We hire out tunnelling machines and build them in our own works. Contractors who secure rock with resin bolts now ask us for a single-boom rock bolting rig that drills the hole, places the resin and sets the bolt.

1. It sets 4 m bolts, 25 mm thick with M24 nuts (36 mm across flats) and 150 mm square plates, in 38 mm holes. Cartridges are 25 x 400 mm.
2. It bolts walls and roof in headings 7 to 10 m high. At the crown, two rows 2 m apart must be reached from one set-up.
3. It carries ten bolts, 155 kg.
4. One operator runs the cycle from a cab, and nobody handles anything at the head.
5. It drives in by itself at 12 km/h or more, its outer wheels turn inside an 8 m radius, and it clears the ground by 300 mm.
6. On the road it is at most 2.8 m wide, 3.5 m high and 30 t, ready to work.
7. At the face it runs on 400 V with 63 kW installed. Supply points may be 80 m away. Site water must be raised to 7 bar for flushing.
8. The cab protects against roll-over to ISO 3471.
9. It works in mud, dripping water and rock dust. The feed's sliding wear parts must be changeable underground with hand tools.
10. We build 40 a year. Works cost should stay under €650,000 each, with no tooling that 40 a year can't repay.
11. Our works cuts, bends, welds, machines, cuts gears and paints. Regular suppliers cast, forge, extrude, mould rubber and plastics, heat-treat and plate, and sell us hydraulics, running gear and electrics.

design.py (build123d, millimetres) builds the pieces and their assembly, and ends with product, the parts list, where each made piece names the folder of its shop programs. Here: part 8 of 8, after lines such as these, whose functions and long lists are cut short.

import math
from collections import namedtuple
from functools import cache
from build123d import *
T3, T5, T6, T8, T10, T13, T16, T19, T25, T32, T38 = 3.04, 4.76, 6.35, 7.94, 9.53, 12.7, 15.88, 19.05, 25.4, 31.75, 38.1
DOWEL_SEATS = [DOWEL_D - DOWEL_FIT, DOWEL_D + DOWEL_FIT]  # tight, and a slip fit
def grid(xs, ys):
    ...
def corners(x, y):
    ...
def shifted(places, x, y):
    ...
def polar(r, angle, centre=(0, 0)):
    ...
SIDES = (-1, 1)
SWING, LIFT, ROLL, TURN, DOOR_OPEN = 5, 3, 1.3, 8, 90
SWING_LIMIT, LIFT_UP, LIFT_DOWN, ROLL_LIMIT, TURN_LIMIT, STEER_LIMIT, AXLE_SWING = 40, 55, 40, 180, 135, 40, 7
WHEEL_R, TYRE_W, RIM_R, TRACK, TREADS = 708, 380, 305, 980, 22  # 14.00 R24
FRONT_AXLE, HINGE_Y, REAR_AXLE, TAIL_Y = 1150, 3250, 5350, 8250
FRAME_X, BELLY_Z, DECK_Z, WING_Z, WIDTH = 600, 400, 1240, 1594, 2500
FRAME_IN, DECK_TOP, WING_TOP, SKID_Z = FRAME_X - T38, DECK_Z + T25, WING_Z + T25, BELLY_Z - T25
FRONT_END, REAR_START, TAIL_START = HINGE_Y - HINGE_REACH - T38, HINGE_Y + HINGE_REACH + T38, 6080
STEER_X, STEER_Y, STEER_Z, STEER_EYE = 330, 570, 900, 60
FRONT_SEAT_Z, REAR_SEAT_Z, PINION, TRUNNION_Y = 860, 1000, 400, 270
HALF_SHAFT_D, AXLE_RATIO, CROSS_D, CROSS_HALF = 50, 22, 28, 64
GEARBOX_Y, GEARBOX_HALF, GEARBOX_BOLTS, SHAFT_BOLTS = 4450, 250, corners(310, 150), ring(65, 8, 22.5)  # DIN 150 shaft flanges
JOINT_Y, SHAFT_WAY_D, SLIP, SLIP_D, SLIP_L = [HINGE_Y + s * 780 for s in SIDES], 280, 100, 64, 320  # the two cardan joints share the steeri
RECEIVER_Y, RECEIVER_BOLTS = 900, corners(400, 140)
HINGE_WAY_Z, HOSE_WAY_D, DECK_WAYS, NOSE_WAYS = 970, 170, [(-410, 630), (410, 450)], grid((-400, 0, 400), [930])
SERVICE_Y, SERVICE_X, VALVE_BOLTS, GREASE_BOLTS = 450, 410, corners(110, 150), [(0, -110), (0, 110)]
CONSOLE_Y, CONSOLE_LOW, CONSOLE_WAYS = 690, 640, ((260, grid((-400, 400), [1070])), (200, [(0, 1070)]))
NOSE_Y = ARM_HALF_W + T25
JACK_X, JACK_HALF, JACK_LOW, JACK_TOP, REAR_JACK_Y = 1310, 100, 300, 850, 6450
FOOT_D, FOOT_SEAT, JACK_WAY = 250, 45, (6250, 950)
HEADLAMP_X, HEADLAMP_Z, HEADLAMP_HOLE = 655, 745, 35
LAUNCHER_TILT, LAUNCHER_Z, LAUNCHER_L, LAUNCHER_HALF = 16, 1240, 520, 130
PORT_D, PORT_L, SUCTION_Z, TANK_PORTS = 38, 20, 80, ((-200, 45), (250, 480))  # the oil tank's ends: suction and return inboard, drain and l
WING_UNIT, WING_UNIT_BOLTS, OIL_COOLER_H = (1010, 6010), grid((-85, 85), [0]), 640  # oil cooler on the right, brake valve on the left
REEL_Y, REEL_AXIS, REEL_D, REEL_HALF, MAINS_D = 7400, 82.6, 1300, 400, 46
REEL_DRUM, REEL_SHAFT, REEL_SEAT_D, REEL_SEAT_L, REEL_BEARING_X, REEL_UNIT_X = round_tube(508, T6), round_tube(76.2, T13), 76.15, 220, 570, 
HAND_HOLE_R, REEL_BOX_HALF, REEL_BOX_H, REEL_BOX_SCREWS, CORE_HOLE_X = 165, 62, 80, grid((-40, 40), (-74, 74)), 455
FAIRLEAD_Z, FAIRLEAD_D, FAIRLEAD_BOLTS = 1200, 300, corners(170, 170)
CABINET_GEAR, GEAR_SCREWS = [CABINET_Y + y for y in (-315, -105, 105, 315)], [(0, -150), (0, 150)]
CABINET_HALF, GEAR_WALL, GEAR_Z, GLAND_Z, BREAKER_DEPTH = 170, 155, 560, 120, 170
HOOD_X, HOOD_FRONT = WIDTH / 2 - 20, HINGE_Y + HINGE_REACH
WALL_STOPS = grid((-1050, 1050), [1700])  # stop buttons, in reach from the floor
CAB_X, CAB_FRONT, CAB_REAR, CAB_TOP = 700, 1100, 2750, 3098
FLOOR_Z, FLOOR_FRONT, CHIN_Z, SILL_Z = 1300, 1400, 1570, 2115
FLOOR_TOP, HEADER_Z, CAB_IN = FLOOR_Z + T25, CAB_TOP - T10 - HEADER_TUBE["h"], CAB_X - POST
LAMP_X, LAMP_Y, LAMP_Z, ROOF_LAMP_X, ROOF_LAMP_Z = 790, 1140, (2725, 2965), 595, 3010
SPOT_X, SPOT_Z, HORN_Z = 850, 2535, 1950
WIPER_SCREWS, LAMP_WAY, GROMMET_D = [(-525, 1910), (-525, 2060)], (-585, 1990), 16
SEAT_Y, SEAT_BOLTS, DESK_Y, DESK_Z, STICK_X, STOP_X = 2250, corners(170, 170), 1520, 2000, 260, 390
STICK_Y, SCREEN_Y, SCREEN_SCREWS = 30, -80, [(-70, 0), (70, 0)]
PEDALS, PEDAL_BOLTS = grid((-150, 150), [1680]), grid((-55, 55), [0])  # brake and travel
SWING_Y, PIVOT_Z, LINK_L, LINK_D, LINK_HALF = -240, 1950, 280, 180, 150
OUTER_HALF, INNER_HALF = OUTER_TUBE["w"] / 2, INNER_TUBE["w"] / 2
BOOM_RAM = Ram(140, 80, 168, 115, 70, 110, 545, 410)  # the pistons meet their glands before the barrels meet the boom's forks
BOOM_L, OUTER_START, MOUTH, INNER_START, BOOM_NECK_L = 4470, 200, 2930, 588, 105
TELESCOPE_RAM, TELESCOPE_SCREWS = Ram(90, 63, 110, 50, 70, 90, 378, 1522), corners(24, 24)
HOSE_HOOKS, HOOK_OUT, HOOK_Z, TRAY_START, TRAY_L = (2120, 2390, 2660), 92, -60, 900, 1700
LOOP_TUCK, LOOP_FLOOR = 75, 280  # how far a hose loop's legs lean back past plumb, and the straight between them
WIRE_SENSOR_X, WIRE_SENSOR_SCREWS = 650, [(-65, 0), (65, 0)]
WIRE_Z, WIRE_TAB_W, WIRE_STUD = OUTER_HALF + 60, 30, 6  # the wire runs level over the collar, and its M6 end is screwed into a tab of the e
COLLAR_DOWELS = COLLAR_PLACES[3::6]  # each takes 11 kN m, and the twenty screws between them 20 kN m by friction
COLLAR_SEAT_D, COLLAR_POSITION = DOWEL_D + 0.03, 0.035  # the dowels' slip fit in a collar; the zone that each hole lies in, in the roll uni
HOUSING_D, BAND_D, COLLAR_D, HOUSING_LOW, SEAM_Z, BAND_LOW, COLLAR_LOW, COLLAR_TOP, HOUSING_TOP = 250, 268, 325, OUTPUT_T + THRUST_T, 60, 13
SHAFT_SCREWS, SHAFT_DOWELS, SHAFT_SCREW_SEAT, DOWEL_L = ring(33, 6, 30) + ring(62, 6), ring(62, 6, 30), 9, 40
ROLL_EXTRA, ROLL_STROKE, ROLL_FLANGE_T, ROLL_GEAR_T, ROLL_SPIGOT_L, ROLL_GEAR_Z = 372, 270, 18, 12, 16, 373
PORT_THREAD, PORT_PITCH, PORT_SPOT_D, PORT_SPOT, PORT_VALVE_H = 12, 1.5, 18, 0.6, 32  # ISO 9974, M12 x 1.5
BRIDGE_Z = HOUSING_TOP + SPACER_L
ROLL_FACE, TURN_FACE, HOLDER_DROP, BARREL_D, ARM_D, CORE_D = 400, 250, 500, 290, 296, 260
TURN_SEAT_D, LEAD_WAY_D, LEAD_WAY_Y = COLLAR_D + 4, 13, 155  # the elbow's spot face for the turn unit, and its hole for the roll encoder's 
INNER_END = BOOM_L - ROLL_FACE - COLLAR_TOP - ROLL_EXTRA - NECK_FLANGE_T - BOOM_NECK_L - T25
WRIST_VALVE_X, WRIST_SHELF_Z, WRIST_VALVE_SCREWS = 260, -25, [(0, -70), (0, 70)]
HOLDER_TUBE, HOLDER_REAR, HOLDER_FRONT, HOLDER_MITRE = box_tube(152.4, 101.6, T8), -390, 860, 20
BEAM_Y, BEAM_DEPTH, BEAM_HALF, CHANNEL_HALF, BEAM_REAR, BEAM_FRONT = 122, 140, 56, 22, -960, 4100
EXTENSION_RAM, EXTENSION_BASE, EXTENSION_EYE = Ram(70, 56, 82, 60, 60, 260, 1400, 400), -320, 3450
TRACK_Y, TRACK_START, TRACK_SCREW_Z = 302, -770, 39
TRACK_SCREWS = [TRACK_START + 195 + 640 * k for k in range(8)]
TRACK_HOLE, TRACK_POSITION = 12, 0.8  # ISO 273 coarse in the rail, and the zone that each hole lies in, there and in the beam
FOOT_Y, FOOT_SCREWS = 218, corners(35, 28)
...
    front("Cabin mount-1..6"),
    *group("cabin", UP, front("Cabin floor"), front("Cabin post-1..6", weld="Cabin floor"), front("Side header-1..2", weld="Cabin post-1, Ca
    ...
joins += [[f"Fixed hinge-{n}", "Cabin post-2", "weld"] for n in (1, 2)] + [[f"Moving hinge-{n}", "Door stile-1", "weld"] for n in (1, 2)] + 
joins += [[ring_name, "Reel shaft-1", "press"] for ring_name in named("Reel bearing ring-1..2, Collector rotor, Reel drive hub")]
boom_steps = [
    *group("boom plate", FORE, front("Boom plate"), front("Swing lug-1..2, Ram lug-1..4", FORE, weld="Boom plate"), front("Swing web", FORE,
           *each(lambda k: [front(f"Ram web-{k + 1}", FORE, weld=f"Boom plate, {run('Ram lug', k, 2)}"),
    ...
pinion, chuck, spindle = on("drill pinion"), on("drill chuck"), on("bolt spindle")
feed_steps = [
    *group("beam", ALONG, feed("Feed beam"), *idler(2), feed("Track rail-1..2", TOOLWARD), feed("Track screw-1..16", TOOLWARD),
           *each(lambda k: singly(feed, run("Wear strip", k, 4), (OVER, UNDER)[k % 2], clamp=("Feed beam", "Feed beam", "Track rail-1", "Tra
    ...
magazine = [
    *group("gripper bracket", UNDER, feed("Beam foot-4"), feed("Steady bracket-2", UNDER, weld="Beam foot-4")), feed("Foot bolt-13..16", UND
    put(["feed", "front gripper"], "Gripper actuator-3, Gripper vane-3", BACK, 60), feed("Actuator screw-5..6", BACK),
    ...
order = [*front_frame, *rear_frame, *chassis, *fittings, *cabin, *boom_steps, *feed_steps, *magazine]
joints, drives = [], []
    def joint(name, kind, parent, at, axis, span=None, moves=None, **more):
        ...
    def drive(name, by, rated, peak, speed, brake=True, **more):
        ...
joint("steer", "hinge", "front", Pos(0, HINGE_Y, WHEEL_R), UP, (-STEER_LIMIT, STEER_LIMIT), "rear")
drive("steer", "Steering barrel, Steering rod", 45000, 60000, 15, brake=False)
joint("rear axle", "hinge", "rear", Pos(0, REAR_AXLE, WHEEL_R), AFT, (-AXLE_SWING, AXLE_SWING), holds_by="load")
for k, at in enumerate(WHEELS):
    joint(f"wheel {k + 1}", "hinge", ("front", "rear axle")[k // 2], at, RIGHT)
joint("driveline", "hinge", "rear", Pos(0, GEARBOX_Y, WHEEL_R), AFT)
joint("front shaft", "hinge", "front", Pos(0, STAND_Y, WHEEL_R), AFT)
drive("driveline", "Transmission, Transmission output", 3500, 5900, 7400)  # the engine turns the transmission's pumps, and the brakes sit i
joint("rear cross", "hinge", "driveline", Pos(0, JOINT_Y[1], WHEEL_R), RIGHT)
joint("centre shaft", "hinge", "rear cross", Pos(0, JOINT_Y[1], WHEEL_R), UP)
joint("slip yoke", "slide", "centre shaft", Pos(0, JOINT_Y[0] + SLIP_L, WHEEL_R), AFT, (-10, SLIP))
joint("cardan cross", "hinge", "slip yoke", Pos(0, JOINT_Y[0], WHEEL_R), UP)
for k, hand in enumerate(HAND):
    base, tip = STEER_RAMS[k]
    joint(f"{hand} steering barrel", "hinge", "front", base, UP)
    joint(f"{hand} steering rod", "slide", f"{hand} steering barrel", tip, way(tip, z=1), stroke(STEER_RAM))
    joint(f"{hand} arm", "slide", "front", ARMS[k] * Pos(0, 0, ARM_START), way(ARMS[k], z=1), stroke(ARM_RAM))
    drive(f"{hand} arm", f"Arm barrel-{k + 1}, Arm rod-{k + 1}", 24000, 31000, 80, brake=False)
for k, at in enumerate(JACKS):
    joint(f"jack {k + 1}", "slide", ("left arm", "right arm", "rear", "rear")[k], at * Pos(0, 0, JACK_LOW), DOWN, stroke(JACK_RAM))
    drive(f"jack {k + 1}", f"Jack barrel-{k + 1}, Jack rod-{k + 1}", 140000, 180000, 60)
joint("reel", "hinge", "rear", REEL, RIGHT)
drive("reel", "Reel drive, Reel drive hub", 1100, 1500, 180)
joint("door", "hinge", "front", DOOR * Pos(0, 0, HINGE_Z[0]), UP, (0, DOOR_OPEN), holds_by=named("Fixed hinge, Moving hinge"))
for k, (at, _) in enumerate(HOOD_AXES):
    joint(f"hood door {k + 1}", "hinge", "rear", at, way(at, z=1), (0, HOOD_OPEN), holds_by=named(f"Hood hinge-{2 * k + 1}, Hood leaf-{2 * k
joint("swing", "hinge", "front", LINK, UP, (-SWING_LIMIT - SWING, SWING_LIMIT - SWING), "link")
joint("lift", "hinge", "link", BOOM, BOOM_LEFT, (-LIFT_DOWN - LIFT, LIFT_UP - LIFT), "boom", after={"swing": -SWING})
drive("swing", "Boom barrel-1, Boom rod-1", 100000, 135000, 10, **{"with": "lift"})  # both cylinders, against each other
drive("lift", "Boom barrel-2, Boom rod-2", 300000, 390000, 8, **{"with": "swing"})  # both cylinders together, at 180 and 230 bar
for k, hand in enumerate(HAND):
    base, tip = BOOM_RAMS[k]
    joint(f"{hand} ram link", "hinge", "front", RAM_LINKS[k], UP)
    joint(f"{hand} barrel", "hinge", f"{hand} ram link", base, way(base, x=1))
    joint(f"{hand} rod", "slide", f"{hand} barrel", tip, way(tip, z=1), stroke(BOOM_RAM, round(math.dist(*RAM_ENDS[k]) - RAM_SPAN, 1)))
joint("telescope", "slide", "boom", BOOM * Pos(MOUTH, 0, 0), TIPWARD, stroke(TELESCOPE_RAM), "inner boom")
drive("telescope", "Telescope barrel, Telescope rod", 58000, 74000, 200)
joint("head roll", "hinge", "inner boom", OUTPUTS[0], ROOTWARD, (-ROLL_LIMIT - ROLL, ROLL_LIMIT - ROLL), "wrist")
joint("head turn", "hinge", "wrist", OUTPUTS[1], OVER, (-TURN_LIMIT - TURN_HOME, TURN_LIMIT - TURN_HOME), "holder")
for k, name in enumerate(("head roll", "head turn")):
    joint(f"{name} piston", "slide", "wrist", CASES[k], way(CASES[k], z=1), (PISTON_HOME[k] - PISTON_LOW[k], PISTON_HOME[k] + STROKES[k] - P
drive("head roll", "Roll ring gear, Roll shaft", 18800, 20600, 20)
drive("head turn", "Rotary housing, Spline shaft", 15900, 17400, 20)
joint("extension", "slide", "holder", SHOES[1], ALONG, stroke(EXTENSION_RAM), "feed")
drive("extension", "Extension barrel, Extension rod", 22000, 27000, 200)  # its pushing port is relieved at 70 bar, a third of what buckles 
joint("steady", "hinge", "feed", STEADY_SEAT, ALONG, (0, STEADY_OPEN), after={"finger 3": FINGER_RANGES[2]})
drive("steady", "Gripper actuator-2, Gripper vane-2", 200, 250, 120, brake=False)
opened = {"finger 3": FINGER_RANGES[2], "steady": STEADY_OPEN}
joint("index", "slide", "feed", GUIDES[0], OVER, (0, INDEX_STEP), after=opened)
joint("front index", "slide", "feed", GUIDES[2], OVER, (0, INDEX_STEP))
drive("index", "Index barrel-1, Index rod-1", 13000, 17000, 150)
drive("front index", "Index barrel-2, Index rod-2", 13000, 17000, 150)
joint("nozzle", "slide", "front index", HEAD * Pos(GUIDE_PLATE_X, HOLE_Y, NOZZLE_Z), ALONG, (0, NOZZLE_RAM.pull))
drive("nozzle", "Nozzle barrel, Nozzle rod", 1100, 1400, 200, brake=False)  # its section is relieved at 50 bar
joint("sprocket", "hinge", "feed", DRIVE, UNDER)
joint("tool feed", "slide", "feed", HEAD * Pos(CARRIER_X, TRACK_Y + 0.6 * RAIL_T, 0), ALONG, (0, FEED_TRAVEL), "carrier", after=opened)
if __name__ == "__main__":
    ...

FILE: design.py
    drive("tool feed", "Feed motor, Feed motor shaft", 13000, 17000, 500)  # the controller holds the push under 3 kN until the bit is collared, and under 8 kN on a bolt
    indexed = {**opened, "index": INDEX_STEP, "front index": INDEX_STEP}
    # The cradle that is in line goes with the carrier, which lies between its catch bars; the other stands between its stop screws and a gate.
    joint("drill feed", "slide", "index", CRADLES[0], ALONG, (0, FEED_TRAVEL), "drill cradle", after=opened)
    joint("bolt feed", "slide", "index", CRADLES[1], ALONG, (0, FEED_TRAVEL), "bolt cradle", after=indexed)
    joint("drill chuck", "hinge", "drill cradle", DRILL, ALONG)
    joint("drill pinion", "hinge", "drill cradle", MOTORS[0], ALONG)
    drive("drill chuck", "Drill motor, Drill motor shaft", 330, 520, 1800, brake=False)
    joint("impact piston", "slide", "drill cradle", DRILL, ALONG, (-PISTON_ROOM, 0), holds_by="load")  # oil drives it to and fro through the percussion valve
    joint("bolt spindle", "hinge", "bolt cradle", ROTATOR, ALONG)
    drive("bolt spindle", "Bolt motor, Bolt motor shaft", 380, 480, 2700, brake=False)
    joint("carousel", "hinge", "feed", MOTORS[2], ALONG)
    drive("carousel", "Carousel motor, Carousel motor shaft", 380, 480, 40)
    # Both grippers bring the bolt in line together; either swings alone only with the front finger open. Each vane actuator's stops are set to its joint's range.
    released = {**indexed, "finger 2": FINGER_OPEN}
    joint("gripper", "hinge", "feed", VANE, ALONG, (0, GRIPPER_SWING), after=released)
    joint("front gripper", "hinge", "feed", FRONT_VANE, ALONG, (0, GRIPPER_SWING), after={**released, "gripper": GRIPPER_SWING})
    drive("gripper", "Gripper actuator, Gripper vane", 200, 250, 60, brake=False)
    drive("front gripper", "Gripper actuator-3, Gripper vane-3", 200, 250, 60, brake=False)
    gripped, pick_up = dict.fromkeys(("gripper", "front gripper"), GRIPPER_SWING), SOCKET_GAP + NUT_SOCKET_L
    # The rear gripper lets go when the bolt's tip is 170 deep in the hole, the front one when it is 2,150 deep; then the spinner takes it home. Only the first part is listed
    joint("bolt", "turn-slide", "gripper", HEAD * Pos(BOLT_REAR, *PICK_AT), ALONG, (-pick_up, GRIPPER_X[0] - BOLT_REAR - NUT_L), after={**indexed, **gripped})
    joint("plate", "slide", "front index", STATION, ALONG, (0, TOE_X + T25 - BOLT_PLATE_X - BOLT_PLATE_T), loose=True)
    for k, at in enumerate(KNUCKLES):
        joint(f"finger {k + 1}", "hinge", ("gripper", "front gripper", "steady")[k], at, way(at, z=1), (0, FINGER_RANGES[k]))
        drive(f"finger {k + 1}", f"Finger actuator-{k + 1}, Finger vane-{k + 1}", 24, 30, 180, brake=False)

    # ============================================================ Hoses and cables
    # 400 V, 160 A: mains cable, reel, collector, main breaker and contactor; from there the soft starter and the 55 kW motor (100 A), and the transformer (20 A, fused at the breaker).
    # Earth: the earth cores of the mains cable, through the collector to the cabinet's earth bar; from there to motor and transformer in their cables, and by straps to both frames.
    # 24 V, 60 A: transformer, charger, batteries (fused; the engine's alternator when driving), rig controller; fused trunks carry 24 V and CAN to the desk, the power pack's valves and both I/O modules.
    # Carrier module: twenty coils of the boom valve bank (steering, jacks, arms, boom, telescope; 0.33 A each), grease pump, two headlamps; on its CAN lead the launcher valves, both angle sensors and the wire sensor.
    # Feed module: the coils of the wrist valves and the feed valve bank (extension, feed, indexers, drill, percussion, rotator, carousel, grippers; 0.33 A each); on its CAN lead the encoders, the index sensors and the bank's five small sections (nozzle, steady, front gripper, fingers).
    # Desk: screen, joysticks, travel and brake pedals, cabin lamps, horn, wiper. Travel: the controller runs the engine, the transmission's pump and the brake valve (2 A each) by their own leads.
    # Three stop buttons, on the desk and the hood, lie in series with the controller's safety relay. It drops the contactor, the boom and feed coils, the pump's stroke and the brake valve, so that the
    # springs brake both axles; the steering stays live until the rig stands, and then the engine is stopped.
    # Oil, 230 bar: tank, pumps, valve banks, then a pair of hoses to each cylinder and motor, and back through the oil cooler. When driving, the transmission's steering pump feeds the boom valve bank and the brake valve.
    # Air: compressor, receiver, launcher, green hose, nozzle; oil mist goes with the boom bundle to the drill's gear case. Water: site main, oil cooler, booster, boom bundle, feed valve bank, flushing head.
    # Grease: a line from the pump to each steering hinge and each barrel of the boom and ram links; the feed's four fittings take a gun.
    # The green hose, both bundles and the feed's trunk slide in their guides, and draw what telescope and wrist need from loops that hang at the boom's mouth
    # Twin hoses and wrapped bundles are each drawn as one
    cables = []
    HOSE, WRAP, LEAD, EARTH, GREEN, BLUE = "black rubber", "#3a3b40 plastic", "#26272b plastic", "#9db52c plastic", "#4f8a6c plastic", "#35619c plastic"
    FRAMES = {"boom": BOOM, "inner boom": BOOM, "wrist": WRIST, **dict.fromkeys(("holder", "feed", "front index", "nozzle", "drill cradle", "bolt cradle", "gripper", "front gripper", "steady"), HEAD)}

    def route(d, finish, *legs, beside=()):
        """Legs of (body, points in its frame); a second triple in a point is its heading, else that follows the neighbours. Like hoses run beside it."""
        for shift in ((0, 0, 0), *beside):
            stops = [(body, FRAMES.get(body, HERE) * Pos(shift), p) for body, *points in legs for p in points]
            spots = [Vector(point(frame, *p[:3])) for _, frame, p in stops]
            chords = [(b - a).normalized() for a, b in zip(spots, spots[1:])]
            headings = [Vector(way(frame, *p[3:])) if p[3:] else a + b for (_, frame, p), a, b in zip(stops, chords[:1] + chords, chords + chords[-1:])]
            cables.append({"d": d, "finish": finish, "through": [[body, tuple(spot), tuple(heading.normalized())] for (body, _, _), spot, heading in zip(stops, spots, headings)]})

    def hooked(y, z):
        return [(x, -OUTER_HALF - HOOK_OUT + y, HOOK_Z + z, *RIGHT) for x in (HOSE_HOOKS[0] - 10, HOSE_HOOKS[-1])]

    def hanging(x, y, z, r, bearing=0):
        """The legs of a loop of four bends that hangs from (x, y, z) at the boom's mouth, and comes up again on the inner boom."""
        c, s = polar(r, LOOP_TUCK)
        down = [(0, 0, 0), (r, -r, -90), (c, -r - s, -90 - LOOP_TUCK), (2 * c - r, -r - 2 * s, -90), (2 * c, -2 * (r + s), 0)]
        up = [(4 * c + LOOP_FLOOR - u, v, -slope) for u, v, slope in reversed(down)]
        place = lambda u, v, slope: (*polar(u, bearing, (x, y)), z + v, *polar(polar(1, slope)[0], bearing), polar(1, slope)[1])
        return ("boom", *[place(*p) for p in down]), ("inner boom", *[place(*p) for p in up])

    def trayed(y, d):
        return [(x, y, OUTER_HALF + T5 + d / 2, *RIGHT) for x in (TRAY_START, TRAY_START + TRAY_L)]

    def nose_way(k, x, z):
        return NOSE_WAYS[k][0] + x, NOSE_Y + T38 / 2, NOSE_WAYS[k][1] + z, *FORE

    def deck_way(k, x, y, heading=DOWN):
        return DECK_WAYS[k][0] + x, DECK_WAYS[k][1] + y, DECK_TOP, *heading

    def over_hinge(x, z, e=-1):
        return [("rear", (x, REAR_START - T38 / 2, HINGE_WAY_Z + z, 0, e, 0)), ("front", (x, FRONT_END + T38 / 2, HINGE_WAY_Z + z, 0, e, 0))][::-e]

    def gland(k, y, z, heading=RIGHT):
        return *point(CABINET, CABINET_HALF - 7, CABINET_GEAR[k] + y, GLAND_Z + z), *heading

    def terminal(k, y, heading=DOWN):
        return *point(CABINET, GEAR_WALL - 80, CABINET_GEAR[k] + y, GEAR_Z - 130), *heading

    def port(k, y=0, heading=UP):
        """On top of the feed valve bank."""
        return FEED_VALVE_X - 105 + 42 * k, FOOT_Y + y, BEAM_HALF + 185, *heading

    def console_way(k, x, z, heading=FORE):
        return 400 * (k - 1) + x, CONSOLE_Y + T38 / 2, CONSOLE_WAYS[0][1][0][1] + z, *heading

    def end_at(frame, z=0, sign=-1):
        """On a fitting's axis, heading into it."""
        return *point(frame, z=z), *way(frame, z=sign)

    def in_frame(frame, at, z):
        """The same, for a body whose points are given in a frame of its own."""
        return end_at(frame.inverse() * at, z)

    def on_barrel(k, z):
        return *point(BOOM_RAMS[k][0], BOOM_RAM.outer / 2, 0, z), *way(BOOM_RAMS[k][0], x=-1)

    # Cartridge hose
    route(40, GREEN, ("left arm", (*point(BREECH), *way(BREECH, z=-1))), ("front", (-1110, -380, 1130), (-830, -620, 580), (-590, -750, 330), (-350, -900, 490), (-210, -1020, 1020)),
          ("boom", (1055, -390, -420), (1300, -360, -50), (1620, -330, 170), (2000, -340, 40), (2390, -370, -125), (2620, -370, -80)), *hanging(2900, -390, -10, 220, -25),
          ("inner boom", (3610, -560, 60), (3870, -330, 180)),
          ("wrist", (-30, 400, 260), (355, 130, 350), (640, 80, 450)),
          ("feed", (1340, 150, 1010), (1900, 180, 850), (2500, 200, 600), (POST_FOOT_X, FOOT_Y, 437, 1, 0.3, -0.3), (3000, 440, 360), (3200, 650, 170), (3380, 650, -70)),
          ("nozzle", (NOZZLE_LUG_X - NOZZLE_SPIGOT, HOLE_Y, NOZZLE_Z, *RIGHT)))
    for k, ends in ((0, (0, 110)), (6, (-35, 35)), (22, (-45, 45)), (25, (-45, 45))):  # its coupling and three guides
        body, spot, heading = cables[0]["through"][k]
        cables.append({"d": 52, "finish": "zinc steel", "through": [[body, tuple(Vector(spot) + Vector(heading) * s), heading] for s in ends]})
    # Windscreen washing hose
    route(12, HOSE, ("front", (-374, CAB_FRONT - 10, SILL_Z - 10, *LEFT), (-450, CAB_FRONT - 10, 2030, *DOWN), (-450, CAB_FRONT - 10, CHIN_Z, *DOWN), (-450, CAB_FRONT - 10, DECK_TOP, *DOWN)))
    # Two spiral-wrapped bundles from the boom valve bank to the feed valve bank: oil, water and oil mist
    route(66, WRAP, ("front", deck_way(1, -45, 55), (220, 460, 1010), nose_way(1, -36, 0), (-60, -400, 930)), ("boom", (800, -330, -760), (1250, -300, -240), (1620, -270, -50), *hooked(0, 35)),
          *hanging(2950, -232, 20, 210), ("inner boom", (3660, -265, 25), (3900, -240, 100), (4110, -90, 230)), ("wrist", (330, 480, 350), (660, 270, 390), (700, 50, 220), (730, -20, 0), (960, 40, -80)),
          ("feed", (1540, 330, 440), (1330, 600, 470), (1120, 470, 400), port(2, 0, (0.2, -0.8, -0.6))))
    route(66, WRAP, ("front", deck_way(1, -45, -20), (250, 400, 1000), nose_way(1, 36, 0), (30, -420, 850)), ("boom", (880, -300, -830), (1330, -300, -300), (1680, -280, -130), *hooked(0, -35)),
          *hanging(2970, -305, 0, 210), ("inner boom", (3780, -335, -50), (4080, -300, 40), (4230, -140, 200)), ("wrist", (230, 290, 270), (470, 200, 280), (490, -20, 190), (430, -130, 0), (540, -130, -220), (860, -60, -300)),
          ("feed", (1530, 230, 260), (1420, 440, 260), (FEED_VALVE_X + 100, FOOT_Y + 44, 160, -0.4, -1, -0.3)))
    # Boom cylinders, telescope and wrist
    route(52, HOSE, ("front", deck_way(1, 30, 65), (200, 560, 930), (-250, 480, 890), nose_way(0, 0, -40), (-490, -200, 960), (-480, -520, 1330), (-420, -760, 1760), (-360, -950, 2000), (-400, -1200, 1960)),
          ("left barrel", (-420, -1270, 1650), on_barrel(0, 900)))
    route(20, HOSE, ("front", deck_way(1, 5, 15), (100, 480, 1120), (-300, 380, 1000), nose_way(0, -35, 35), (-520, -250, 1250), (-520, -600, 1780), (-380, -880, 2050), (-270, -1000, 1850), (-310, -900, 1400), (-370, -760, 1080), (-440, -600, 1180)),
          ("left barrel", on_barrel(0, 200)), beside=[(0, -30, 20)])
    route(22, HOSE, ("front", deck_way(1, 35, -20), (150, 400, 1130), (-250, 330, 1010), nose_way(0, 25, 45), (-400, -300, 1100), (-370, -600, 1600), (-300, -800, 1950), (-250, -730, 2100)),
          ("boom", (90, -130, 215), (50, -20, 130), (OUTER_START - T25, 0, 85, *RIGHT), (OUTER_START + 110, 0, TELESCOPE_RAM.outer / 2, 1, 0, -1)))
    route(46, HOSE, ("front", deck_way(1, 40, -65), (450, 330, 1020), nose_way(2, 0, 10), (560, -80, 980), (900, -120, 1150), (1060, -300, 1100), (830, -480, 900), (520, -720, 1120)), ("right barrel", (520, -920, 1360), on_barrel(1, 700)))
    route(20, HOSE, ("front", deck_way(1, 0, -75), (200, 300, 1050), nose_way(1, 0, 60), (80, -130, 960), (130, -300, 790), (300, -450, 900), (470, -560, 1180)), ("right barrel", on_barrel(1, 220)), beside=[(-25, 0, 0)])
    route(18, HOSE, ("feed", port(0, -30), (1040, 330, 450), (1220, 390, 630), (1400, 340, 510)),
          ("wrist", (1000, 230, -100), (860, 150, 70), (790, 290, 250), (620, 290, 280), (470, 80, 100), (WRIST_VALVE_X + 55, 20, 80, *LEFT)), beside=[(0, 22, 0)])
    route(14, HOSE, ("wrist", (WRIST_VALVE_X + 25, -75, 30, *FORE), (290, -150, -70), (255, -50, -132), in_frame(WRIST, PORT_VALVES[2], PORT_VALVE_H)))
    route(14, HOSE, ("wrist", (WRIST_VALVE_X - 25, -75, 95, *FORE), (205, -130, 88), (182, -65, 76), in_frame(WRIST, PORT_VALVES[3], PORT_VALVE_H)))
    route(14, HOSE, ("wrist", (WRIST_VALVE_X, 55, 58, *AFT), (250, 300, 0), (170, 520, -170), (50, 620, -215), in_frame(WRIST, PORT_VALVES[0], PORT_VALVE_H)))
    route(14, HOSE, ("wrist", (WRIST_VALVE_X, 55, 36, *AFT), (235, 200, -30), (150, 250, -170), (55, 262, -205), in_frame(WRIST, PORT_VALVES[1], PORT_VALVE_H)))
    # Feed: extension, feed motor, indexers, carousel, grippers and tools
    route(40, HOSE, ("feed", (FEED_VALVE_X - 130, FOOT_Y, 130, *LEFT), (700, 230, 176), (80, 230, 173), (CLAMP_FOOT_X, FOOT_Y, 170, *LEFT), (-850, 230, 185), (SPROCKET[0], SPROCKET[1] + 68, 168, -0.7, -1, 0)))
    for x, z in ((0, 0), (-22, -18)):
        route(16, HOSE, ("feed", (FEED_VALVE_X - 130, FOOT_Y + 25, 108 + z, *LEFT), (500, 262, 143 + z), *[(u + x, v, w) for u, v, w in ((-380, 262, 130), (-520, 250, 270), (-700, 130, 200), (-790, 75, -30), (-720, 85, -190), (-600, 200, -240))],
                         (x + DRIVE_HANGER_X - 65, CAROUSEL[0], CAROUSEL[1] + 52, 0, 0.5, -1)))
    route(14, HOSE, ("feed", port(1, 15), (960, 250, 290), (600, 185, 195), (-400, 175, 215), (-680, 100, 210), (-760, 45, -30), (-690, 60, -200), (-450, 110, -230), (-250, 110, -170), (-215, GRIPPER[0] - 32, GRIPPER[1], *AFT)), beside=[(22, 0, 0)])
    route(14, HOSE, ("feed", port(0, 15), (930, 270, 270), (600, 265, 190), (-480, 282, 195), (-680, 165, 225), (-800, 100, -20), (-870, 90, -280), (-1000, 100, -365), (REAR_RAM_AT[0], REAR_RAM_AT[1] - 26, -365, *AFT)), beside=[(0, 0, -18)])
    route(10, HOSE, ("feed", (-190, GRIPPER[0] - 32, GRIPPER[1] - 20, *FORE), (-60, 170, -210)), ("gripper", (250, 300, -250), (GRIPPER_X[0] - 50, 402, -235, *RIGHT)))
    route(10, HOSE, ("feed", (FEED_VALVE_X + 130, FOOT_Y - 35, 110, *RIGHT), (1450, 150, 150), (1800, 85, 110), (1900, 78, 0), (1990, 85, -120), (2150, 120, -170), (2330, 160, -160), (FRONT_VANE_X - 70, GRIPPER[0] - 32, GRIPPER[1], *AFT)), beside=[(22, 0, 0)])
    route(8, HOSE, ("feed", (FRONT_VANE_X - 70, GRIPPER[0], GRIPPER[1] - 44, *DOWN), (2370, 245, -240)), ("front gripper", (2310, 335, -240, *AFT), (GRIPPER_X[1] - 50, 402, -235, *RIGHT)))
    route(22, HOSE, ("feed", (FEED_VALVE_X + 130, FOOT_Y - 12, 130, *RIGHT), (1740, 206, 285), (2190, 206, 380), (2500, 215, 290), (2870, 262, 235), (3600, 206, 265), (4020, 110, 380), (FRONT_RAM_AT[0] - 26, FRONT_RAM_AT[1], 365, *RIGHT)), beside=[(0, 8, -26)])
    route(16, HOSE, ("feed", port(5, -15), (1480, 130, 310), (1720, 40, 230), (1640, 10, 90)), ("holder", (1100, 0, 95), (HOLDER_FRONT + 80, 0, EXTENSION_RAM.outer / 2, -1, 0, -1)), beside=[(-24, -10, 0)])
    route(20, HOSE, ("feed", port(3), (1100, 420, 300), (900, 650, 100), (500, 650, -190), (-490, 590, -330), (-1250, 570, -345), (-1395, 545, -270), (-1390, 535, -150)),
          ("drill cradle", (TOOL_X - 40, HOLE_Y + GEAR_CENTRES + 25, -34, 0.6, -0.3, 0.7)), beside=[(-28, 0, 0)])
    route(18, HOSE, ("feed", port(5, 15), (1200, 450, 290), (1000, 690, 80), (500, 690, -220), (-490, 600, -395), (-1250, 490, -385), (-1400, 450, -300), (-1370, 440, -130)),
          ("bolt cradle", (TOOL_X + BACK_HEAD_L - 60, HOLE_Y, 52 - INDEX_STEP, 0.5, 0, -1)), beside=[(-22, 0, 0)])
    route(22, HOSE, ("feed", port(4, 14), (1170, 440, 340), (980, 730, 130), (500, 730, -200), (-490, 670, -350), (-1220, 640, -390), (-1430, 560, -270)),
          ("drill cradle", (-1430, 490, -20), (-1310, HOLE_Y + 16, 100), (TOOL_X + 100, HOLE_Y + 14, TOOL_HALF + 24, *RIGHT)), beside=[(0, -28, 0)])
    for d, x, y, shift in ((14, GEAR_FRONT + T25 + FLUSH_AT, HEAD_R, 0), (10, sum(GEAR_FACES) / 2, GEAR_CASE_X, -18)):  # flushing water, and oil mist
        route(d, HOSE, ("feed", port(3, 20 + shift), (1150 + shift, 420, 295), (945 + shift, 650, 92), (540, 650, -198 + shift), (-450, 610 - shift, -340), (-1200, 600 - shift, -350), (-1340, 620 - shift, -250)),
              ("drill cradle", (-1330, 640 - shift, -90), (-1090, 650 - shift, 0), (TOOL_X + x, HOLE_Y + y, 0, *FORE)))
    route(10, HOSE, ("feed", (FEED_VALVE_X + 130, FOOT_Y + 20, 150, *RIGHT), (1600, 235, 200), (1900, 150, 290), (2100, 190, 215), (STEADY_X + T13 + ACTUATOR_L, STEADY[0], STEADY[1] + 14, *LEFT)), beside=[(0, 12, -14)])
    route(8, HOSE, ("feed", (STEADY_X + T13 + 60, STEADY[0] + 32, STEADY[1], *AFT), (2000, 330, 170)), ("steady", in_frame(HEAD, KNUCKLES[2] * FLIP, 50)))
    route(10, HOSE, ("feed", (FEED_VALVE_X + 130, FOOT_Y - 30, 160, *RIGHT), (1740, 170, 290), (2190, 175, 385), (2800, 160, 310), (3500, 420, 280)),
          ("front index", (3800, 600, 100), (4020, 610, NOZZLE_Z), (GUIDE_PLATE_X - 40, NOZZLE_RAM_Y + NOZZLE_RAM.outer / 2, NOZZLE_Z, *FORE)), beside=[(-14, 0, 0)])
    # Carrier: oil, air, water and fuel
    route(38, HOSE, ("rear", end_at(TANK_MOUTHS[0], PORT_L, 1), (760, 5980, 1730), (640, 5650, 1800), (670, 5350, 1900), (820, 5230, 1900, *RIGHT)))
    route(38, HOSE, ("rear", end_at(SECOND_SUCTION, PORT_L, 1), (690, 5990, 1712), (590, 5650, 1740), (620, 5250, 1800), (785, 5090, 1820, *RIGHT)))
    route(32, HOSE, ("rear", (785, 5030, 1900, *LEFT), (470, 4750, 1800), (400, 4300, 1400), (200, 4130, 1050)), *over_hinge(45, 20), ("front", (200, 1500, 1060), console_way(2, 40, 20), deck_way(1, 75, 45, UP)))
    route(32, HOSE, ("rear", (WING_UNIT[0] - 75, WING_UNIT[1], WING_TOP + 280, *LEFT), (720, 5960, 1890), (560, 5700, 1860), (460, 5000, 1700), (440, 4300, 1300), (220, 4130, 1000)), *over_hinge(50, -20), ("front", (220, 1500, 1020), console_way(2, 70, -40), deck_way(1, 85, 0, UP)))
    route(32, HOSE, ("rear", (WING_UNIT[0] - 75, WING_UNIT[1], WING_TOP + OIL_COOLER_H - 110, *LEFT), (680, 6130, 2140), (570, 6650, 2120), end_at(TANK_MOUTHS[3], PORT_L)))
    route(22, HOSE, ("rear", (890, 5520, 1674, *FORE), (700, 5390, 1660), (480, 5200, 1660), (400, 4350, 1200), (200, 4130, 950)), *over_hinge(25, -55), ("front", (150, 1500, 980), console_way(2, 0, -20), deck_way(1, 0, 100, UP)))
    route(18, HOSE, ("rear", (-715, 6500, 1750, *RIGHT), (-560, 6200, 1700), (-470, 5000, 1650), (-400, 4350, 1200), (-200, 4130, 950)), *over_hinge(-25, -55),
          ("front", (-150, 1500, 980), console_way(0, 0, 50), deck_way(0, 0, 28, UP), (-380, 690, 1380), (-330, RECEIVER_Y - 115, 1400, *AFT)))
    route(18, HOSE, ("front", (-480, RECEIVER_Y - 115, 1400, *FORE), (-470, 690, 1380), deck_way(0, -12, -12), (-440, 400, 1020), nose_way(0, -42, -5), (-520, -130, 850), (-580, -230, 640), (-800, -250, 555), (-1010, -210, 780)),
          ("left arm", (-1150, -200, 1100), (*point(BED, 55, -10, 30), *way(BED, y=1)), point(BED, 30, 190, 35)), beside=[(-22, 0, 0)])
    route(10, HOSE, ("left arm", (*point(BED, 20, 410, 40), *way(BED, y=1)), (*point(BREECH, 22, 0, LAUNCHER_L - 70), *RIGHT)))
    route(32, HOSE, ("rear", end_at(TANK_MOUTHS[2], PORT_L, 1), (560, 6300, 1700), (485, 5950, 1660), (485, 5400, 1450), (450, 4700, 1370), (260, GEARBOX_Y + 50, 1330, *LEFT)))
    route(18, HOSE, ("rear", (260, GEARBOX_Y - 80, 1150, *RIGHT), (330, 4250, 1130), (150, 4130, 1080)), *over_hinge(0, 60), ("front", (100, 1500, 1100), console_way(2, 10, 60), deck_way(1, 35, 100, UP)))
    # Brakes: from the steering pump to the valve, and from there to each axle
    brake_x, brake_y = 58 - WING_UNIT[0], WING_UNIT[1]
    route(14, HOSE, ("rear", (-260, GEARBOX_Y + 50, 1250, *LEFT), (-420, 4800, 1400), (-470, 5700, 1680), (-620, brake_y - 20, 1700), (brake_x, brake_y - 30, 1700, *LEFT)))
    route(12, HOSE, ("rear", (brake_x, brake_y, 1670, *RIGHT), (-600, brake_y, 1670), (-480, 5980, 1630), (-465, 5920, 1400), (-450, 5850, 950)), ("rear axle", (-450, 5620, 720), (-300, REAR_AXLE + 90, WHEEL_R, *FORE)))
    route(12, HOSE, ("rear", (brake_x, brake_y + 30, 1700, *RIGHT), (-600, brake_y + 10, 1720), (-445, 5700, 1700), (-400, 4700, 1300), (-350, 4280, 1110), (-170, 4130, 990)), *over_hinge(-28, 8),
          ("front", (-150, 1900, 900), (-260, 1520, 760), (-280, FRONT_AXLE + 90, WHEEL_R, *FORE)))
    # Grease
    pump = lambda k: (*polar(75, 200 + 20 * k, (0, SERVICE_Y)), DECK_TOP + 70, *polar(1, 200 + 20 * k), 0)
    for k, at in enumerate(FITTINGS[:2]):
        route(6, HOSE, ("front", (-65, SERVICE_Y + 37, DECK_TOP + 60 + 10 * k, *LEFT), (-130, 730, 1350 + 8 * k), (-290, 735, 1345 + 8 * k), deck_way(0, 26 + 8 * k, 18), console_way(0, 60 + 8 * k, 50, AFT), (-60, 1800, 1000),
                        (15, FRONT_END + T38 / 2, HINGE_WAY_Z - 62 + 8 * k, *AFT), (0, 3080, (880, 960)[k]), *[(110, 3200, 800), (110, 3230, 620)][: 2 - 2 * k], end_at(at, 16)))
    for k, at in enumerate(FITTINGS[2:8]):
        s, body, tip = (-1, -1, -1, -1, 1, 1)[k], ("link", "left ram link", "right ram link")[k // 2], Vector(point(at, z=110))
        route(6, HOSE, ("front", pump(k), (s * 60, 260, 1500), (s * 120, 200, 2150 + 8 * k), (s * 250, 130, 2275 + 8 * k), (s * 330, -20, 2100 - 60 * k)), (body, tuple(tip + (s * 30, 0, 60)), end_at(at, 16)))
    route(45, HOSE, ("rear", (0, REAR_AXLE + 280, REAR_SEAT_Z + T38 + 900, *UP), (0, REAR_AXLE + 350, 2160), (0, TAIL_START - T38 / 2 - 140, 2265, *AFT)))
    route(45, HOSE, ("rear", (130, REAR_AXLE + 400, 1335, *AFT), (130, TAIL_START - T38 / 2 - 140, 1335, *AFT)))
    route(70, "stainless steel", ("rear", (260, REAR_AXLE + 200, 1718, *AFT), (330, 5850, 1400, *DOWN), (330, 5850, 520, *DOWN)))
    route(32, HOSE, ("rear", (WING_UNIT[0] - 26, WING_UNIT[1], WING_TOP + OIL_COOLER_H + 20, *UP), (800, 6080, 2400), (520, 6400, 2050), (480, REEL_Y, 1860), (480, TAIL_Y, 1700), (500, 8750, 800), (520, 9200, 16, *AFT)))
    route(32, HOSE, ("rear", (WING_UNIT[0] + 26, WING_UNIT[1], WING_TOP + OIL_COOLER_H + 20, *UP), (1110, 5900, 2380), (1110, 5800, 1950), (1080, 5900, 1760), (960, 5940, 1680), (890, 5860, 1674, *FORE)))
    route(12, HOSE, ("rear", end_at(TANK_MOUTHS[1], PORT_L, 1), (820, 7440, 1800), (630, 7200, 1900), (600, 6500, 1950), (450, 5750, 1700), (210, 5600, 1400, *LEFT)))
    route(12, HOSE, ("rear", (785, 5080, 2000, *LEFT), (620, 5400, 2020), (640, 7000, 2000), (850, REEL_Y, 1777, *DOWN)), beside=[(0, 18, 0)])
    route(18, HOSE, ("rear", (860, 5100, 2004, *UP), (400, 5200, 2250), (-560, 5850, 2300), (-890, 6310, 2179, *AFT)), beside=[(24, 0, 0)])
    route(14, HOSE, ("rear", (930, 5100, 2004, *UP), (900, 5400, 2250), (890, 5580, 2200, *AFT)), beside=[(20, 0, 0)])

    for k, s in enumerate(SIDES):
        route(14, HOSE, ("front", deck_way(1, -90, 20 * s), (150, 560, 1120 + 10 * s), console_way(1, 30 * s, 40, AFT), (100 * s, 1200, 1100), (50 * s, FRONT_END + T38 / 2, HINGE_WAY_Z + 55, *AFT), (200 * s, 2760, 1040)), (f"{HAND[k]} steering barrel", (STEER_X * s, 2900, STEER_Z + 52, *DOWN)))
        route(14, HOSE, ("front", deck_way(1, -50, 85 + 10 * s), console_way(2, -70 + 10 * s, 0, AFT), (30 * s, 1400, 1050)), *over_hinge(12 * s, 20 * s, 1), ("rear", (330 * s, 4200, 1100), (450 * s, 5000, 1150), (420 * s, 5800, 1130), (60 * s, TAIL_START, 950, *AFT),
              (300 * s, JACK_WAY[0], JACK_WAY[1]), ((FRAME_X - 20) * s, *JACK_WAY, s, 0, 0), (700 * s, REAR_JACK_Y - 65, 800, *AFT)))
        route(12, HOSE, ("front", deck_way(1, -50 + 8 * s, -85), (150, 250, 950), nose_way(1, 12 * s, -62), (25 * s, 0, 800), (60 * s, 0, 730), (150 * s, 0, 677)))
        route(16, HOSE, ("front", deck_way(1, 70, -60 + 10 * s), (300 * s + 50, 320, 1050), nose_way(k * 2, 50 * s, -45), (520 * s, -150, 860), (850 * s, -200, 700)), (f"{HAND[k]} arm", (1180 * s, -190, 740), (JACK_X * s, -65, 800, *AFT)))
        route(8, LEAD, ("front", (-SERVICE_X + BOX_SOCKET, SERVICE_Y, DECK_TOP + BOX_WAY_Z, *RIGHT), (-290, 560, 1320), deck_way(0, 25, -15 + 6 * s), (-100 + 300 * s, 350, 1080), nose_way(k * 2, 60 * s, 40), (540 * s, 50, 860), (HEADLAMP_X * s - 22 * s, 70, HEADLAMP_Z, s, 0, 0)))
    # Washing hose, coiled on the right jack
    route(14, BLUE, ("right arm", (JACK_X + 40, -100, 880, *FORE), *[(1440 + (185 - 6 * (n // 6)) * math.sin(n * math.pi / 3), -125 - 2.5 * n, 560 + 190 * math.cos(n * math.pi / 3)) for n in range(26)], (1520, -200, 60)))
    # 400 V
    route(MAINS_D, HOSE, ("reel", (0, REEL_Y + 250, 1280)), ("rear", (0, TAIL_Y - T38 / 2, FAIRLEAD_Z, *AFT), (0, TAIL_Y + 130, FAIRLEAD_Z - 20), (0, 8800, 700), (0, 9200, MAINS_D / 2, *AFT)))
    reel_z, box_y = WING_TOP + REEL_AXIS, REEL_Y - HAND_HOLE_R
    route(MAINS_D, HOSE, ("reel", (170 - REEL_HALF, REEL_Y - (REEL_DRUM["d"] - T6) / 2, reel_z, *polar(1, 105), 0), (-REEL_HALF, box_y + 20, reel_z, *LEFT), (-REEL_HALF - 50, box_y + 20, reel_z, *LEFT)))
    for x, z in corners(7, 7):
        route(13, HOSE, ("reel", (x - CORE_HOLE_X, box_y + REEL_BOX_HALF, reel_z + z, *AFT), (x - CORE_HOLE_X, REEL_Y - 38, reel_z + z, *AFT), (-CORE_HOLE_X - 50, REEL_Y + x, reel_z + z, *LEFT), (-REEL_UNIT_X - 30, REEL_Y + x, reel_z + z, *LEFT)))
    route(36, HOSE, ("rear", (-900, REEL_Y, 1777, *UP), (-760, 7230, 1960), (-620, 6700, 1960), (-560, 5150, 1850), gland(3, 20, 0, LEFT), terminal(3, 20, UP)))
    route(30, HOSE, ("rear", terminal(3, -20), (-810, 4695, 1880), terminal(2, 10, UP)))
    route(30, HOSE, ("rear", terminal(2, -20), gland(2, -10, 0), (-400, 4560, 1820), (200, 4490, 2130), (780, 4445, 2170, *RIGHT)))
    route(16, HOSE, ("rear", terminal(3, -55), gland(3, -25, 0), (-620, 4950, 1780), (-640, 5550, 1850), (-730, 5690, 1850, *LEFT)))
    # Earth straps
    route(10, EARTH, ("rear", terminal(3, 50), gland(3, 20, -32), (-640, 4900, 1690), (-590, 4930, WING_TOP, *DOWN)))
    route(10, EARTH, ("rear", (-160, REAR_START, 1060, *AFT), (-100, 4060, 1050)), *over_hinge(-30, 48), ("front", (-100, 2480, 1050), (-160, FRONT_END, 1060, *AFT)))
    # 24 V and CAN
    route(8, LEAD, ("rear", terminal(0, -65), gland(0, -28, 22), (-500, 4350, 1700), (-400, 4900, 1600), (-210, 5200, 1440, *RIGHT)))
    route(8, LEAD, ("rear", terminal(0, -80), gland(0, 28, 22), (-480, 4350, 1680), (-260, GEARBOX_Y - 40, 1340, *RIGHT)))
    route(8, LEAD, ("rear", terminal(0, 55), gland(0, 0, -28), (-590, 4700, 1660), (-600, 5850, 1780), (-800, brake_y, 1750), (brake_x + 14, brake_y, 1750, *LEFT)))
    (left, z), (right, _) = shifted(WALL_STOPS, 0, 22)
    route(6, LEAD, ("rear", terminal(0, 85), gland(0, -24, -22), (-650, 4060, 1730), (-850, 4000, 1730), (left + 3, HOOD_FRONT - T3, z, *FORE)))
    route(6, LEAD, ("rear", (left - 3, HOOD_FRONT - T3, z, *AFT), (-850, 3990, 1760), (850, 3990, 1760), (right, HOOD_FRONT - T3, z, *FORE)))
    for x, y in PEDALS:
        route(6, LEAD, ("front", (x, y - 45, FLOOR_TOP + 30, *FORE), (x / 3, DESK_Y + 30, FLOOR_TOP + 110, *UP), (x / 3, DESK_Y + 30, 1800, *UP), (x / 3, DESK_Y + 145, DESK_Z, *UP), (x / 3, DESK_Y + 60, DESK_Z + 25), (x / 4, DESK_Y + SCREEN_Y + 25, DESK_Z + 30, *FORE)))
    route(8, LEAD, ("rear", terminal(0, -45), gland(0, 0, 25), (-400, 4330, 1900), (300, 4700, 2120), (785, 4990, 1960, *RIGHT)))
    route(7, LEAD, ("front", (-SERVICE_X - BOX_SOCKET, SERVICE_Y, DECK_TOP + BOX_WAY_Z, *LEFT), (-540, 560, 1340), deck_way(0, -28, 12), (-460, 420, 1040), nose_way(0, -40, -30), (-510, -140, 825), (-570, -245, 620), (-800, -270, 540), (-1020, -228, 770)),
          ("left arm", (-1160, -215, 1090), (*point(BED, 75, -10, 30), *way(BED, y=1)), point(BED, 35, 190, 70)))
    route(14, LEAD, ("rear", (-730, 5740, 1780, *RIGHT), (-620, 5500, 1700), (-600, 4620, 1670), gland(1, 22, -10, LEFT), terminal(1, 25, UP)))
    route(16, LEAD, ("rear", terminal(1, -20), gland(1, -20, 0), (-560, 4620, 1900), (-580, 6000, 2020), (-640, 7400, 2020), (-800, 7770, 1889, *DOWN)))
    route(16, LEAD, ("rear", (-980, 7770, 1889, *UP), (-800, 7450, 2080), (-600, 6200, 2080), (-500, 5650, 1700), (-210, 5500, 1400, *RIGHT)))
    route(12, LEAD, ("rear", terminal(1, -50), (-810, 4290, 1900), terminal(0, 70, UP)))
    route(8, LEAD, ("rear", terminal(0, 40), (-830, 4480, 1830), terminal(3, -70, UP)))
    route(16, LEAD, ("rear", terminal(0, -20), gland(0, -15, 0), (-450, 4170, 1600), (-300, 4130, 1150)), *over_hinge(-55, 15), ("front", (-30, 1800, 1060), (0, DESK_Y, DECK_Z, *UP), (0, DESK_Y, DESK_Z, *UP), (0, DESK_Y + SCREEN_Y + 25, DESK_Z + 45, *FORE)))
    route(16, LEAD, ("rear", terminal(0, 10), gland(0, 15, 0), (-450, 4210, 1550), (-300, 4160, 1080)), *over_hinge(-55, -15), ("front", (-200, 1500, 1040), console_way(0, 20, 10), deck_way(0, 5, 0, UP), (-470, 590, 1350), (-550, 500, 1310), (-SERVICE_X - BOX_SOCKET, SERVICE_Y, DECK_TOP + BOX_WAY_Z, *RIGHT)))
    route(12, LEAD, ("front", (-SERVICE_X + BOX_SOCKET, SERVICE_Y, DECK_TOP + BOX_WAY_Z, *RIGHT), (-290, 640, 1400), (-200, 735, 1430), (200, 735, 1430), (330, 680, 1400), (SERVICE_X - 50, SERVICE_Y + 120, 1370, *FORE)))
    route(6, LEAD, ("front", (-SERVICE_X + BOX_SOCKET, SERVICE_Y, DECK_TOP + BOX_WAY_Z, *RIGHT), (-270, 640, 1370), (-170, 750, 1380), (0, SERVICE_Y + 75, 1340, *FORE)))
    for x in (-STICK_X, STICK_X, STOP_X):
        route(6, LEAD, ("front", (math.copysign(95, x), DESK_Y + SCREEN_Y, DESK_Z + 20, x, 0, 0), (x, DESK_Y + STICK_Y - 40, DESK_Z + 15, *AFT)))
    route(7, LEAD, ("front", (-95, DESK_Y + SCREEN_Y, DESK_Z + 40, *LEFT), (-480, 1330, 2040), (LAMP_WAY[0], CAB_FRONT, LAMP_WAY[1], *FORE), (-630, 1060, 2000), (-730, 1070, 2050), (-SPOT_X + 40, LAMP_Y - 30, HORN_Z + 55, *DOWN)))
    route(7, LEAD, ("front", (-560, 1070, 2040, *LEFT), (-690, 1075, 2150), (-740, 1110, 2450), (-SPOT_X + 38, LAMP_Y - 30, SPOT_Z, *LEFT)))
    route(7, LEAD, ("front", (-SPOT_X, LAMP_Y - 30, SPOT_Z + 38, *UP), (-LAMP_X, LAMP_Y - 30, LAMP_Z[0] - 82, *UP)))
    route(7, LEAD, ("front", (-ROOF_LAMP_X + 36, CAB_FRONT - 20, ROOF_LAMP_Z, *RIGHT), (0, CAB_FRONT - 4, ROOF_LAMP_Z + 40), (ROOF_LAMP_X - 36, CAB_FRONT - 20, ROOF_LAMP_Z, *RIGHT)))
    for s in SIDES:
        route(7, LEAD, ("front", (s * LAMP_X, LAMP_Y - 30, LAMP_Z[0] + 82, *UP), (s * LAMP_X, LAMP_Y - 30, LAMP_Z[1] - 82, *UP)))
        route(7, LEAD, ("front", (s * (LAMP_X - 38), LAMP_Y - 45, ROOF_LAMP_Z, -s, 0, 0), (s * (ROOF_LAMP_X + 38), CAB_FRONT - 30, ROOF_LAMP_Z, -s, 0, 0)))
    route(8, LEAD, ("front", (-SERVICE_X - BOX_SOCKET, SERVICE_Y, DECK_TOP + BOX_WAY_Z, *LEFT), (-520, 300, 1420), (-420, 120, 1800), (-200, -100, 2230), (-34, SWING_Y, 2177, *RIGHT)))
    route(8, LEAD, ("front", (0, SWING_Y + 34, 2177, *AFT), (60, -200, 2260), (-100, -330, 2260)), ("boom", (-40, -260, 150), (0, -225, 34, *DOWN)))
    route(8, LEAD, ("boom", (0, -225, -34, *DOWN), (150, -230, -90), (400, -220, 130), (WIRE_SENSOR_X - 48, 0, OUTER_HALF + 45, *RIGHT)))
    route(2, "steel", ("boom", (WIRE_SENSOR_X + 48, 0, WIRE_Z, *RIGHT)), ("inner boom", (INNER_END, 0, WIRE_Z, *RIGHT)))
    route(14, LEAD, ("front", (-SERVICE_X - BOX_SOCKET, SERVICE_Y, DECK_TOP + BOX_WAY_Z, *LEFT), (-560, 330, 1450), (-400, 140, 1950), (-120, -100, 2330)), ("boom", (300, -50, 330), *trayed(-50, 14), (2800, -140, 230)),
          *hanging(3000, -180, 215, 220), ("inner boom", (3750, -80, 210)),
          ("wrist", (0, 320, 170, *FORE), (130, 150, 170), (WRIST_VALVE_X - 28, 28, 170, 0.5, -0.5, -1)))
    route(14, LEAD, ("wrist", (WRIST_VALVE_X + 28, 28, 170, *UP), (330, 110, 250), (450, 370, 160), (640, 440, 310), (860, 400, 280), (920, 230, 80), (1090, 250, 50)),
          ("feed", (1420, 400, 580), (1650, 430, 500), (1610, 310, 280), (1470, 290, 150), (FEED_BOX_X - BOX_SOCKET, FOOT_Y, BEAM_HALF + BOX_WAY_Z, *RIGHT)))
    route(6, LEAD, ("wrist", (WRIST_VALVE_X - 28, -28, 170, *UP), (150, -20, 220), (30, 0, 215), (0, 0, BRIDGE_Z + T5 + 24 - TURN_FACE, *DOWN)))
    route(6, LEAD, ("wrist", (WRIST_VALVE_X - 30, 55, 10, *AFT), (205, 130, 5), (150, LEAD_WAY_Y, 0, *LEFT), (15, LEAD_WAY_Y, 0, *LEFT)))
    route(10, LEAD, ("feed", (FEED_BOX_X - BOX_SOCKET, FOOT_Y, BEAM_HALF + BOX_WAY_Z, *LEFT), (FEED_VALVE_X + 130, FOOT_Y, BEAM_HALF + BOX_WAY_Z, *LEFT)))
    route(7, LEAD, ("feed", (FEED_VALVE_X - 130, FOOT_Y - 25, 85, *LEFT), (-300, 185, 110), (-620, 150, 140), (-830, 60, 0), (-950, 30, -130), (SPROCKET[0] + 20, SPROCKET[1], -110, *LEFT)))
    route(7, LEAD, ("feed", (FEED_VALVE_X - 130, FOOT_Y + 10, 85, *LEFT), (500, 245, 110), (-380, 245, 110), (-530, 235, 255), (-690, 120, 180), (-770, 65, -30), (-745, 90, -230), (-650, 200, -370), (-610, CAROUSEL[0] - 42, CAROUSEL[1], *AFT)))
    route(7, LEAD, ("feed", (SPROCKET[0] - 20, SPROCKET[1], -110, *LEFT), (-1220, 60, -190), (-1170, 170, -380), (REAR_RAM_AT[0] - 26, REAR_RAM_AT[1], -380, *RIGHT)))
    route(7, LEAD, ("feed", (FEED_BOX_X + BOX_SOCKET, FOOT_Y, BEAM_HALF + BOX_WAY_Z, *RIGHT), (1900, 150, 110), (2780, 160, 130), (3700, 170, 190), (FRONT_RAM_AT[0] - 26, FRONT_RAM_AT[1], 250, *RIGHT)))
    # Inside each module: from the two sockets in its walls to the plugs on the board
    for body, (x0, y0, z0), s in (("front", (-SERVICE_X, SERVICE_Y, DECK_TOP), 1), ("feed", (FEED_BOX_X, FOOT_Y, BEAM_HALF), -1)):
        plugs = [(-1, TRUNK_PLUG, (2, -3, 12)), (-1, SENSOR_PLUG, (1.5, -1.5, 9)), *[(s, plug, (10, 0, 7)) for plug in VALVE_PLUGS]]
        for wall, (x, y), (u, v, high) in plugs:
            top = z0 + BOARD_Z + BOARD_T + high
            route(4, LEAD, (body, (x0 + wall * (BOX_HALF - 3), y0, z0 + BOX_WAY_Z, -wall, 0, 0), (x0 + x + u + 4 * wall, y0 + 0.6 * y, z0 + BOX_H - 10), (x0 + x + u, y0 + y + v, top, *DOWN)))

    # ============================================================ Tolerances
    def dowel_positions(d, seat):
        """The dowel holes that go in from a collar's face or from its seat."""
        return [{"at": point(seat.location, *at, DOWEL_L / 4), "d": d, "position": COLLAR_POSITION} for at in COLLAR_DOWELS]

    # The turn unit's collar is reamed together with the elbow. The roll unit's flanges stand in the reamer's way, so its holes are held in place
    collar = COLLAR_TOP + ROLL_EXTRA
    tolerances = {"together": [["Rotary housing", "Elbow"]],
                  "Roll housing": {"datums": [(*polar(COLLAR_D / 2 - 4, 0), collar), (0, HOUSING_D / 2, collar + 10)], "features": dowel_positions(COLLAR_SEAT_D, Plane.XY.offset(collar).reverse())},
                  "Elbow": {"datums": [(COLLAR_D / 2 - 4, ROLL_FACE, 0), (HOUSING_D / 2 + 0.05, ROLL_FACE - 10, 0)], "features": dowel_positions(DOWEL_SEATS[0], ELBOW_SEATS[1])}}
    for name, start, depth, rows, d in (("Track rail", TRACK_START, 10, [TRACK_SCREW_Z], TRACK_HOLE), ("Feed beam", BEAM_REAR, BEAM_DEPTH - 10, (-TRACK_SCREW_Z, TRACK_SCREW_Z), 10)):
        tolerances[name] = {"features": [{"at": (depth, row, x - start), "d": d, "position": TRACK_POSITION} for row, x in grid(rows, TRACK_SCREWS)]}

    product = {
        "name": "Single-boom rock bolting rig",
        "yearly": 40,
        "pieces": pieces,
        "bodies": bodies,
        "joins": joins,

        "joints": joints,
        "drives": drives,
        "stops": [{"joint": "door", "at": 0, "between": named("Door stile, Fixed hinge")}, {"joint": "door", "at": DOOR_OPEN, "between": named("Door stile-2, Cabin post-1")},
                  *[{"joint": "rear axle", "at": s * AXLE_SWING, "between": named("Rear axle, Rear axle seat")} for s in SIDES],
                  *[{"joint": "index", "at": at, "between": named(f"Index stop-{n}, Guide bush-{n}")} for n, at in ((1, 0), (2, INDEX_STEP))],
                  {"joint": "impact piston", "at": -PISTON_ROOM, "between": named("Impact piston, Rear piston guide")}, {"joint": "impact piston", "at": 0, "between": named("Impact piston, Shank")}],
        "loops": [{"between": ["cardan cross", "front shaft"], "at": (0, JOINT_Y[0], WHEEL_R), "axis": RIGHT},
                  *[{"between": [f"{hand} steering rod", "rear"], "at": point(tip), "axis": UP} for hand, (_, tip) in zip(HAND, STEER_RAMS)],
                  *[{"type": "ball", "between": [f"{hand} rod", "boom"], "at": tip, "axis": BOOM_LEFT} for hand, tip in zip(HAND, RAM_TIPS)]],
        "couples": [{"follows": "drill pinion", "drive": "drill chuck", "ratio": -CHUCK_TEETH / PINION_TEETH, "between": named("Pinion shaft, Chuck")},
                    {"follows": "sprocket", "drive": "tool feed", "ratio": math.degrees(1 / SPROCKET_R), "between": named("Sprocket, Chain dog"), "belt": "Chain-1"},
                    *[{"follows": f"{name} piston", "drive": name, "ratio": travel / sweep, "between": named(f"{kind} piston, {kind} shaft"), "unit": True}
                      for name, kind, travel, sweep in zip(("head roll", "head turn"), ("Roll", "Spline"), STROKES, SWEEPS)],
                    *[{"follows": f"wheel {2 * k + n}", "drive": shaft, "ratio": 1 / AXLE_RATIO, "between": named(f"Hub-{2 * k + n}, Axle pinion-{k + 1}"), "unit": True}
                      for k, shaft in enumerate(("front shaft", "driveline")) for n in (1, 2)]],
        "rolls": {"along": FORE, "wheels": [[f"wheel {n}", f"Tyre-{n}"] for n in (1, 2, 3, 4)], "driven_by": "wheel 3"},
        "cables": cables,
        "order": order,
        "tolerances": tolerances,
        "tools": [{"on": "Toe plate-1", "at": point(HEAD, BOLT_REAR + BOLT_L / 2, *CAROUSEL), "payload_kg": 155}],
        "spec": {"grams": 27_000_000, "volts": 400, "watts": 63000,
                 "flows": [{"of": "water", "bar": 7, "in": point(DRILL, HEAD_R - 3, 0, GEAR_FRONT + T25 + FLUSH_AT), "out": point(HEAD, TOE_X - 20, HOLE_Y, 0), "bore": 6}]},
        "show": [
            {"move": {"swing": -15, "lift": 14, "telescope": 400, "head roll": -30, "head turn": -15}, "seconds": 1.4},  # aim
            {"move": {"extension": 350}, "seconds": 0.4},  # set the toe on the wall
            {"move": {"tool feed": 2000, "drill feed": 2000, "drill chuck": 720}, "seconds": 0.7},  # drill
            {"move": {"finger 3": FINGER_RANGES[2]}, "seconds": 0.1},
            {"move": opened, "seconds": 0.3},  # the steady makes way
            {"move": {"tool feed": 4000, "drill feed": 4000, "drill chuck": 1440}, "seconds": 0.7},
            {"move": {"tool feed": 0, "drill feed": 0}, "seconds": 0.7},
            {"move": {"index": INDEX_STEP / 2, "front index": INDEX_STEP / 2}, "seconds": 0.3},
            {"move": {"nozzle": NOZZLE_RAM.pull}, "seconds": 0.2},  # the nozzle enters the hole and shoots the resin
            {"move": {"nozzle": 0}, "seconds": 0.2},
            {"move": indexed, "seconds": 0.3},
            {"move": gripped, "seconds": 0.5},  # a bolt comes in line
            {"move": {"tool feed": pick_up, "bolt feed": pick_up, "carousel": 360 / PLACES}, "seconds": 0.3},
            {"move": {"tool feed": pick_up + 600, "bolt feed": pick_up + 600, "bolt.slide": 600, "bolt.turn": 1080, "bolt spindle": 1080}, "seconds": 0.8},  # and is spun in
        ],
    }
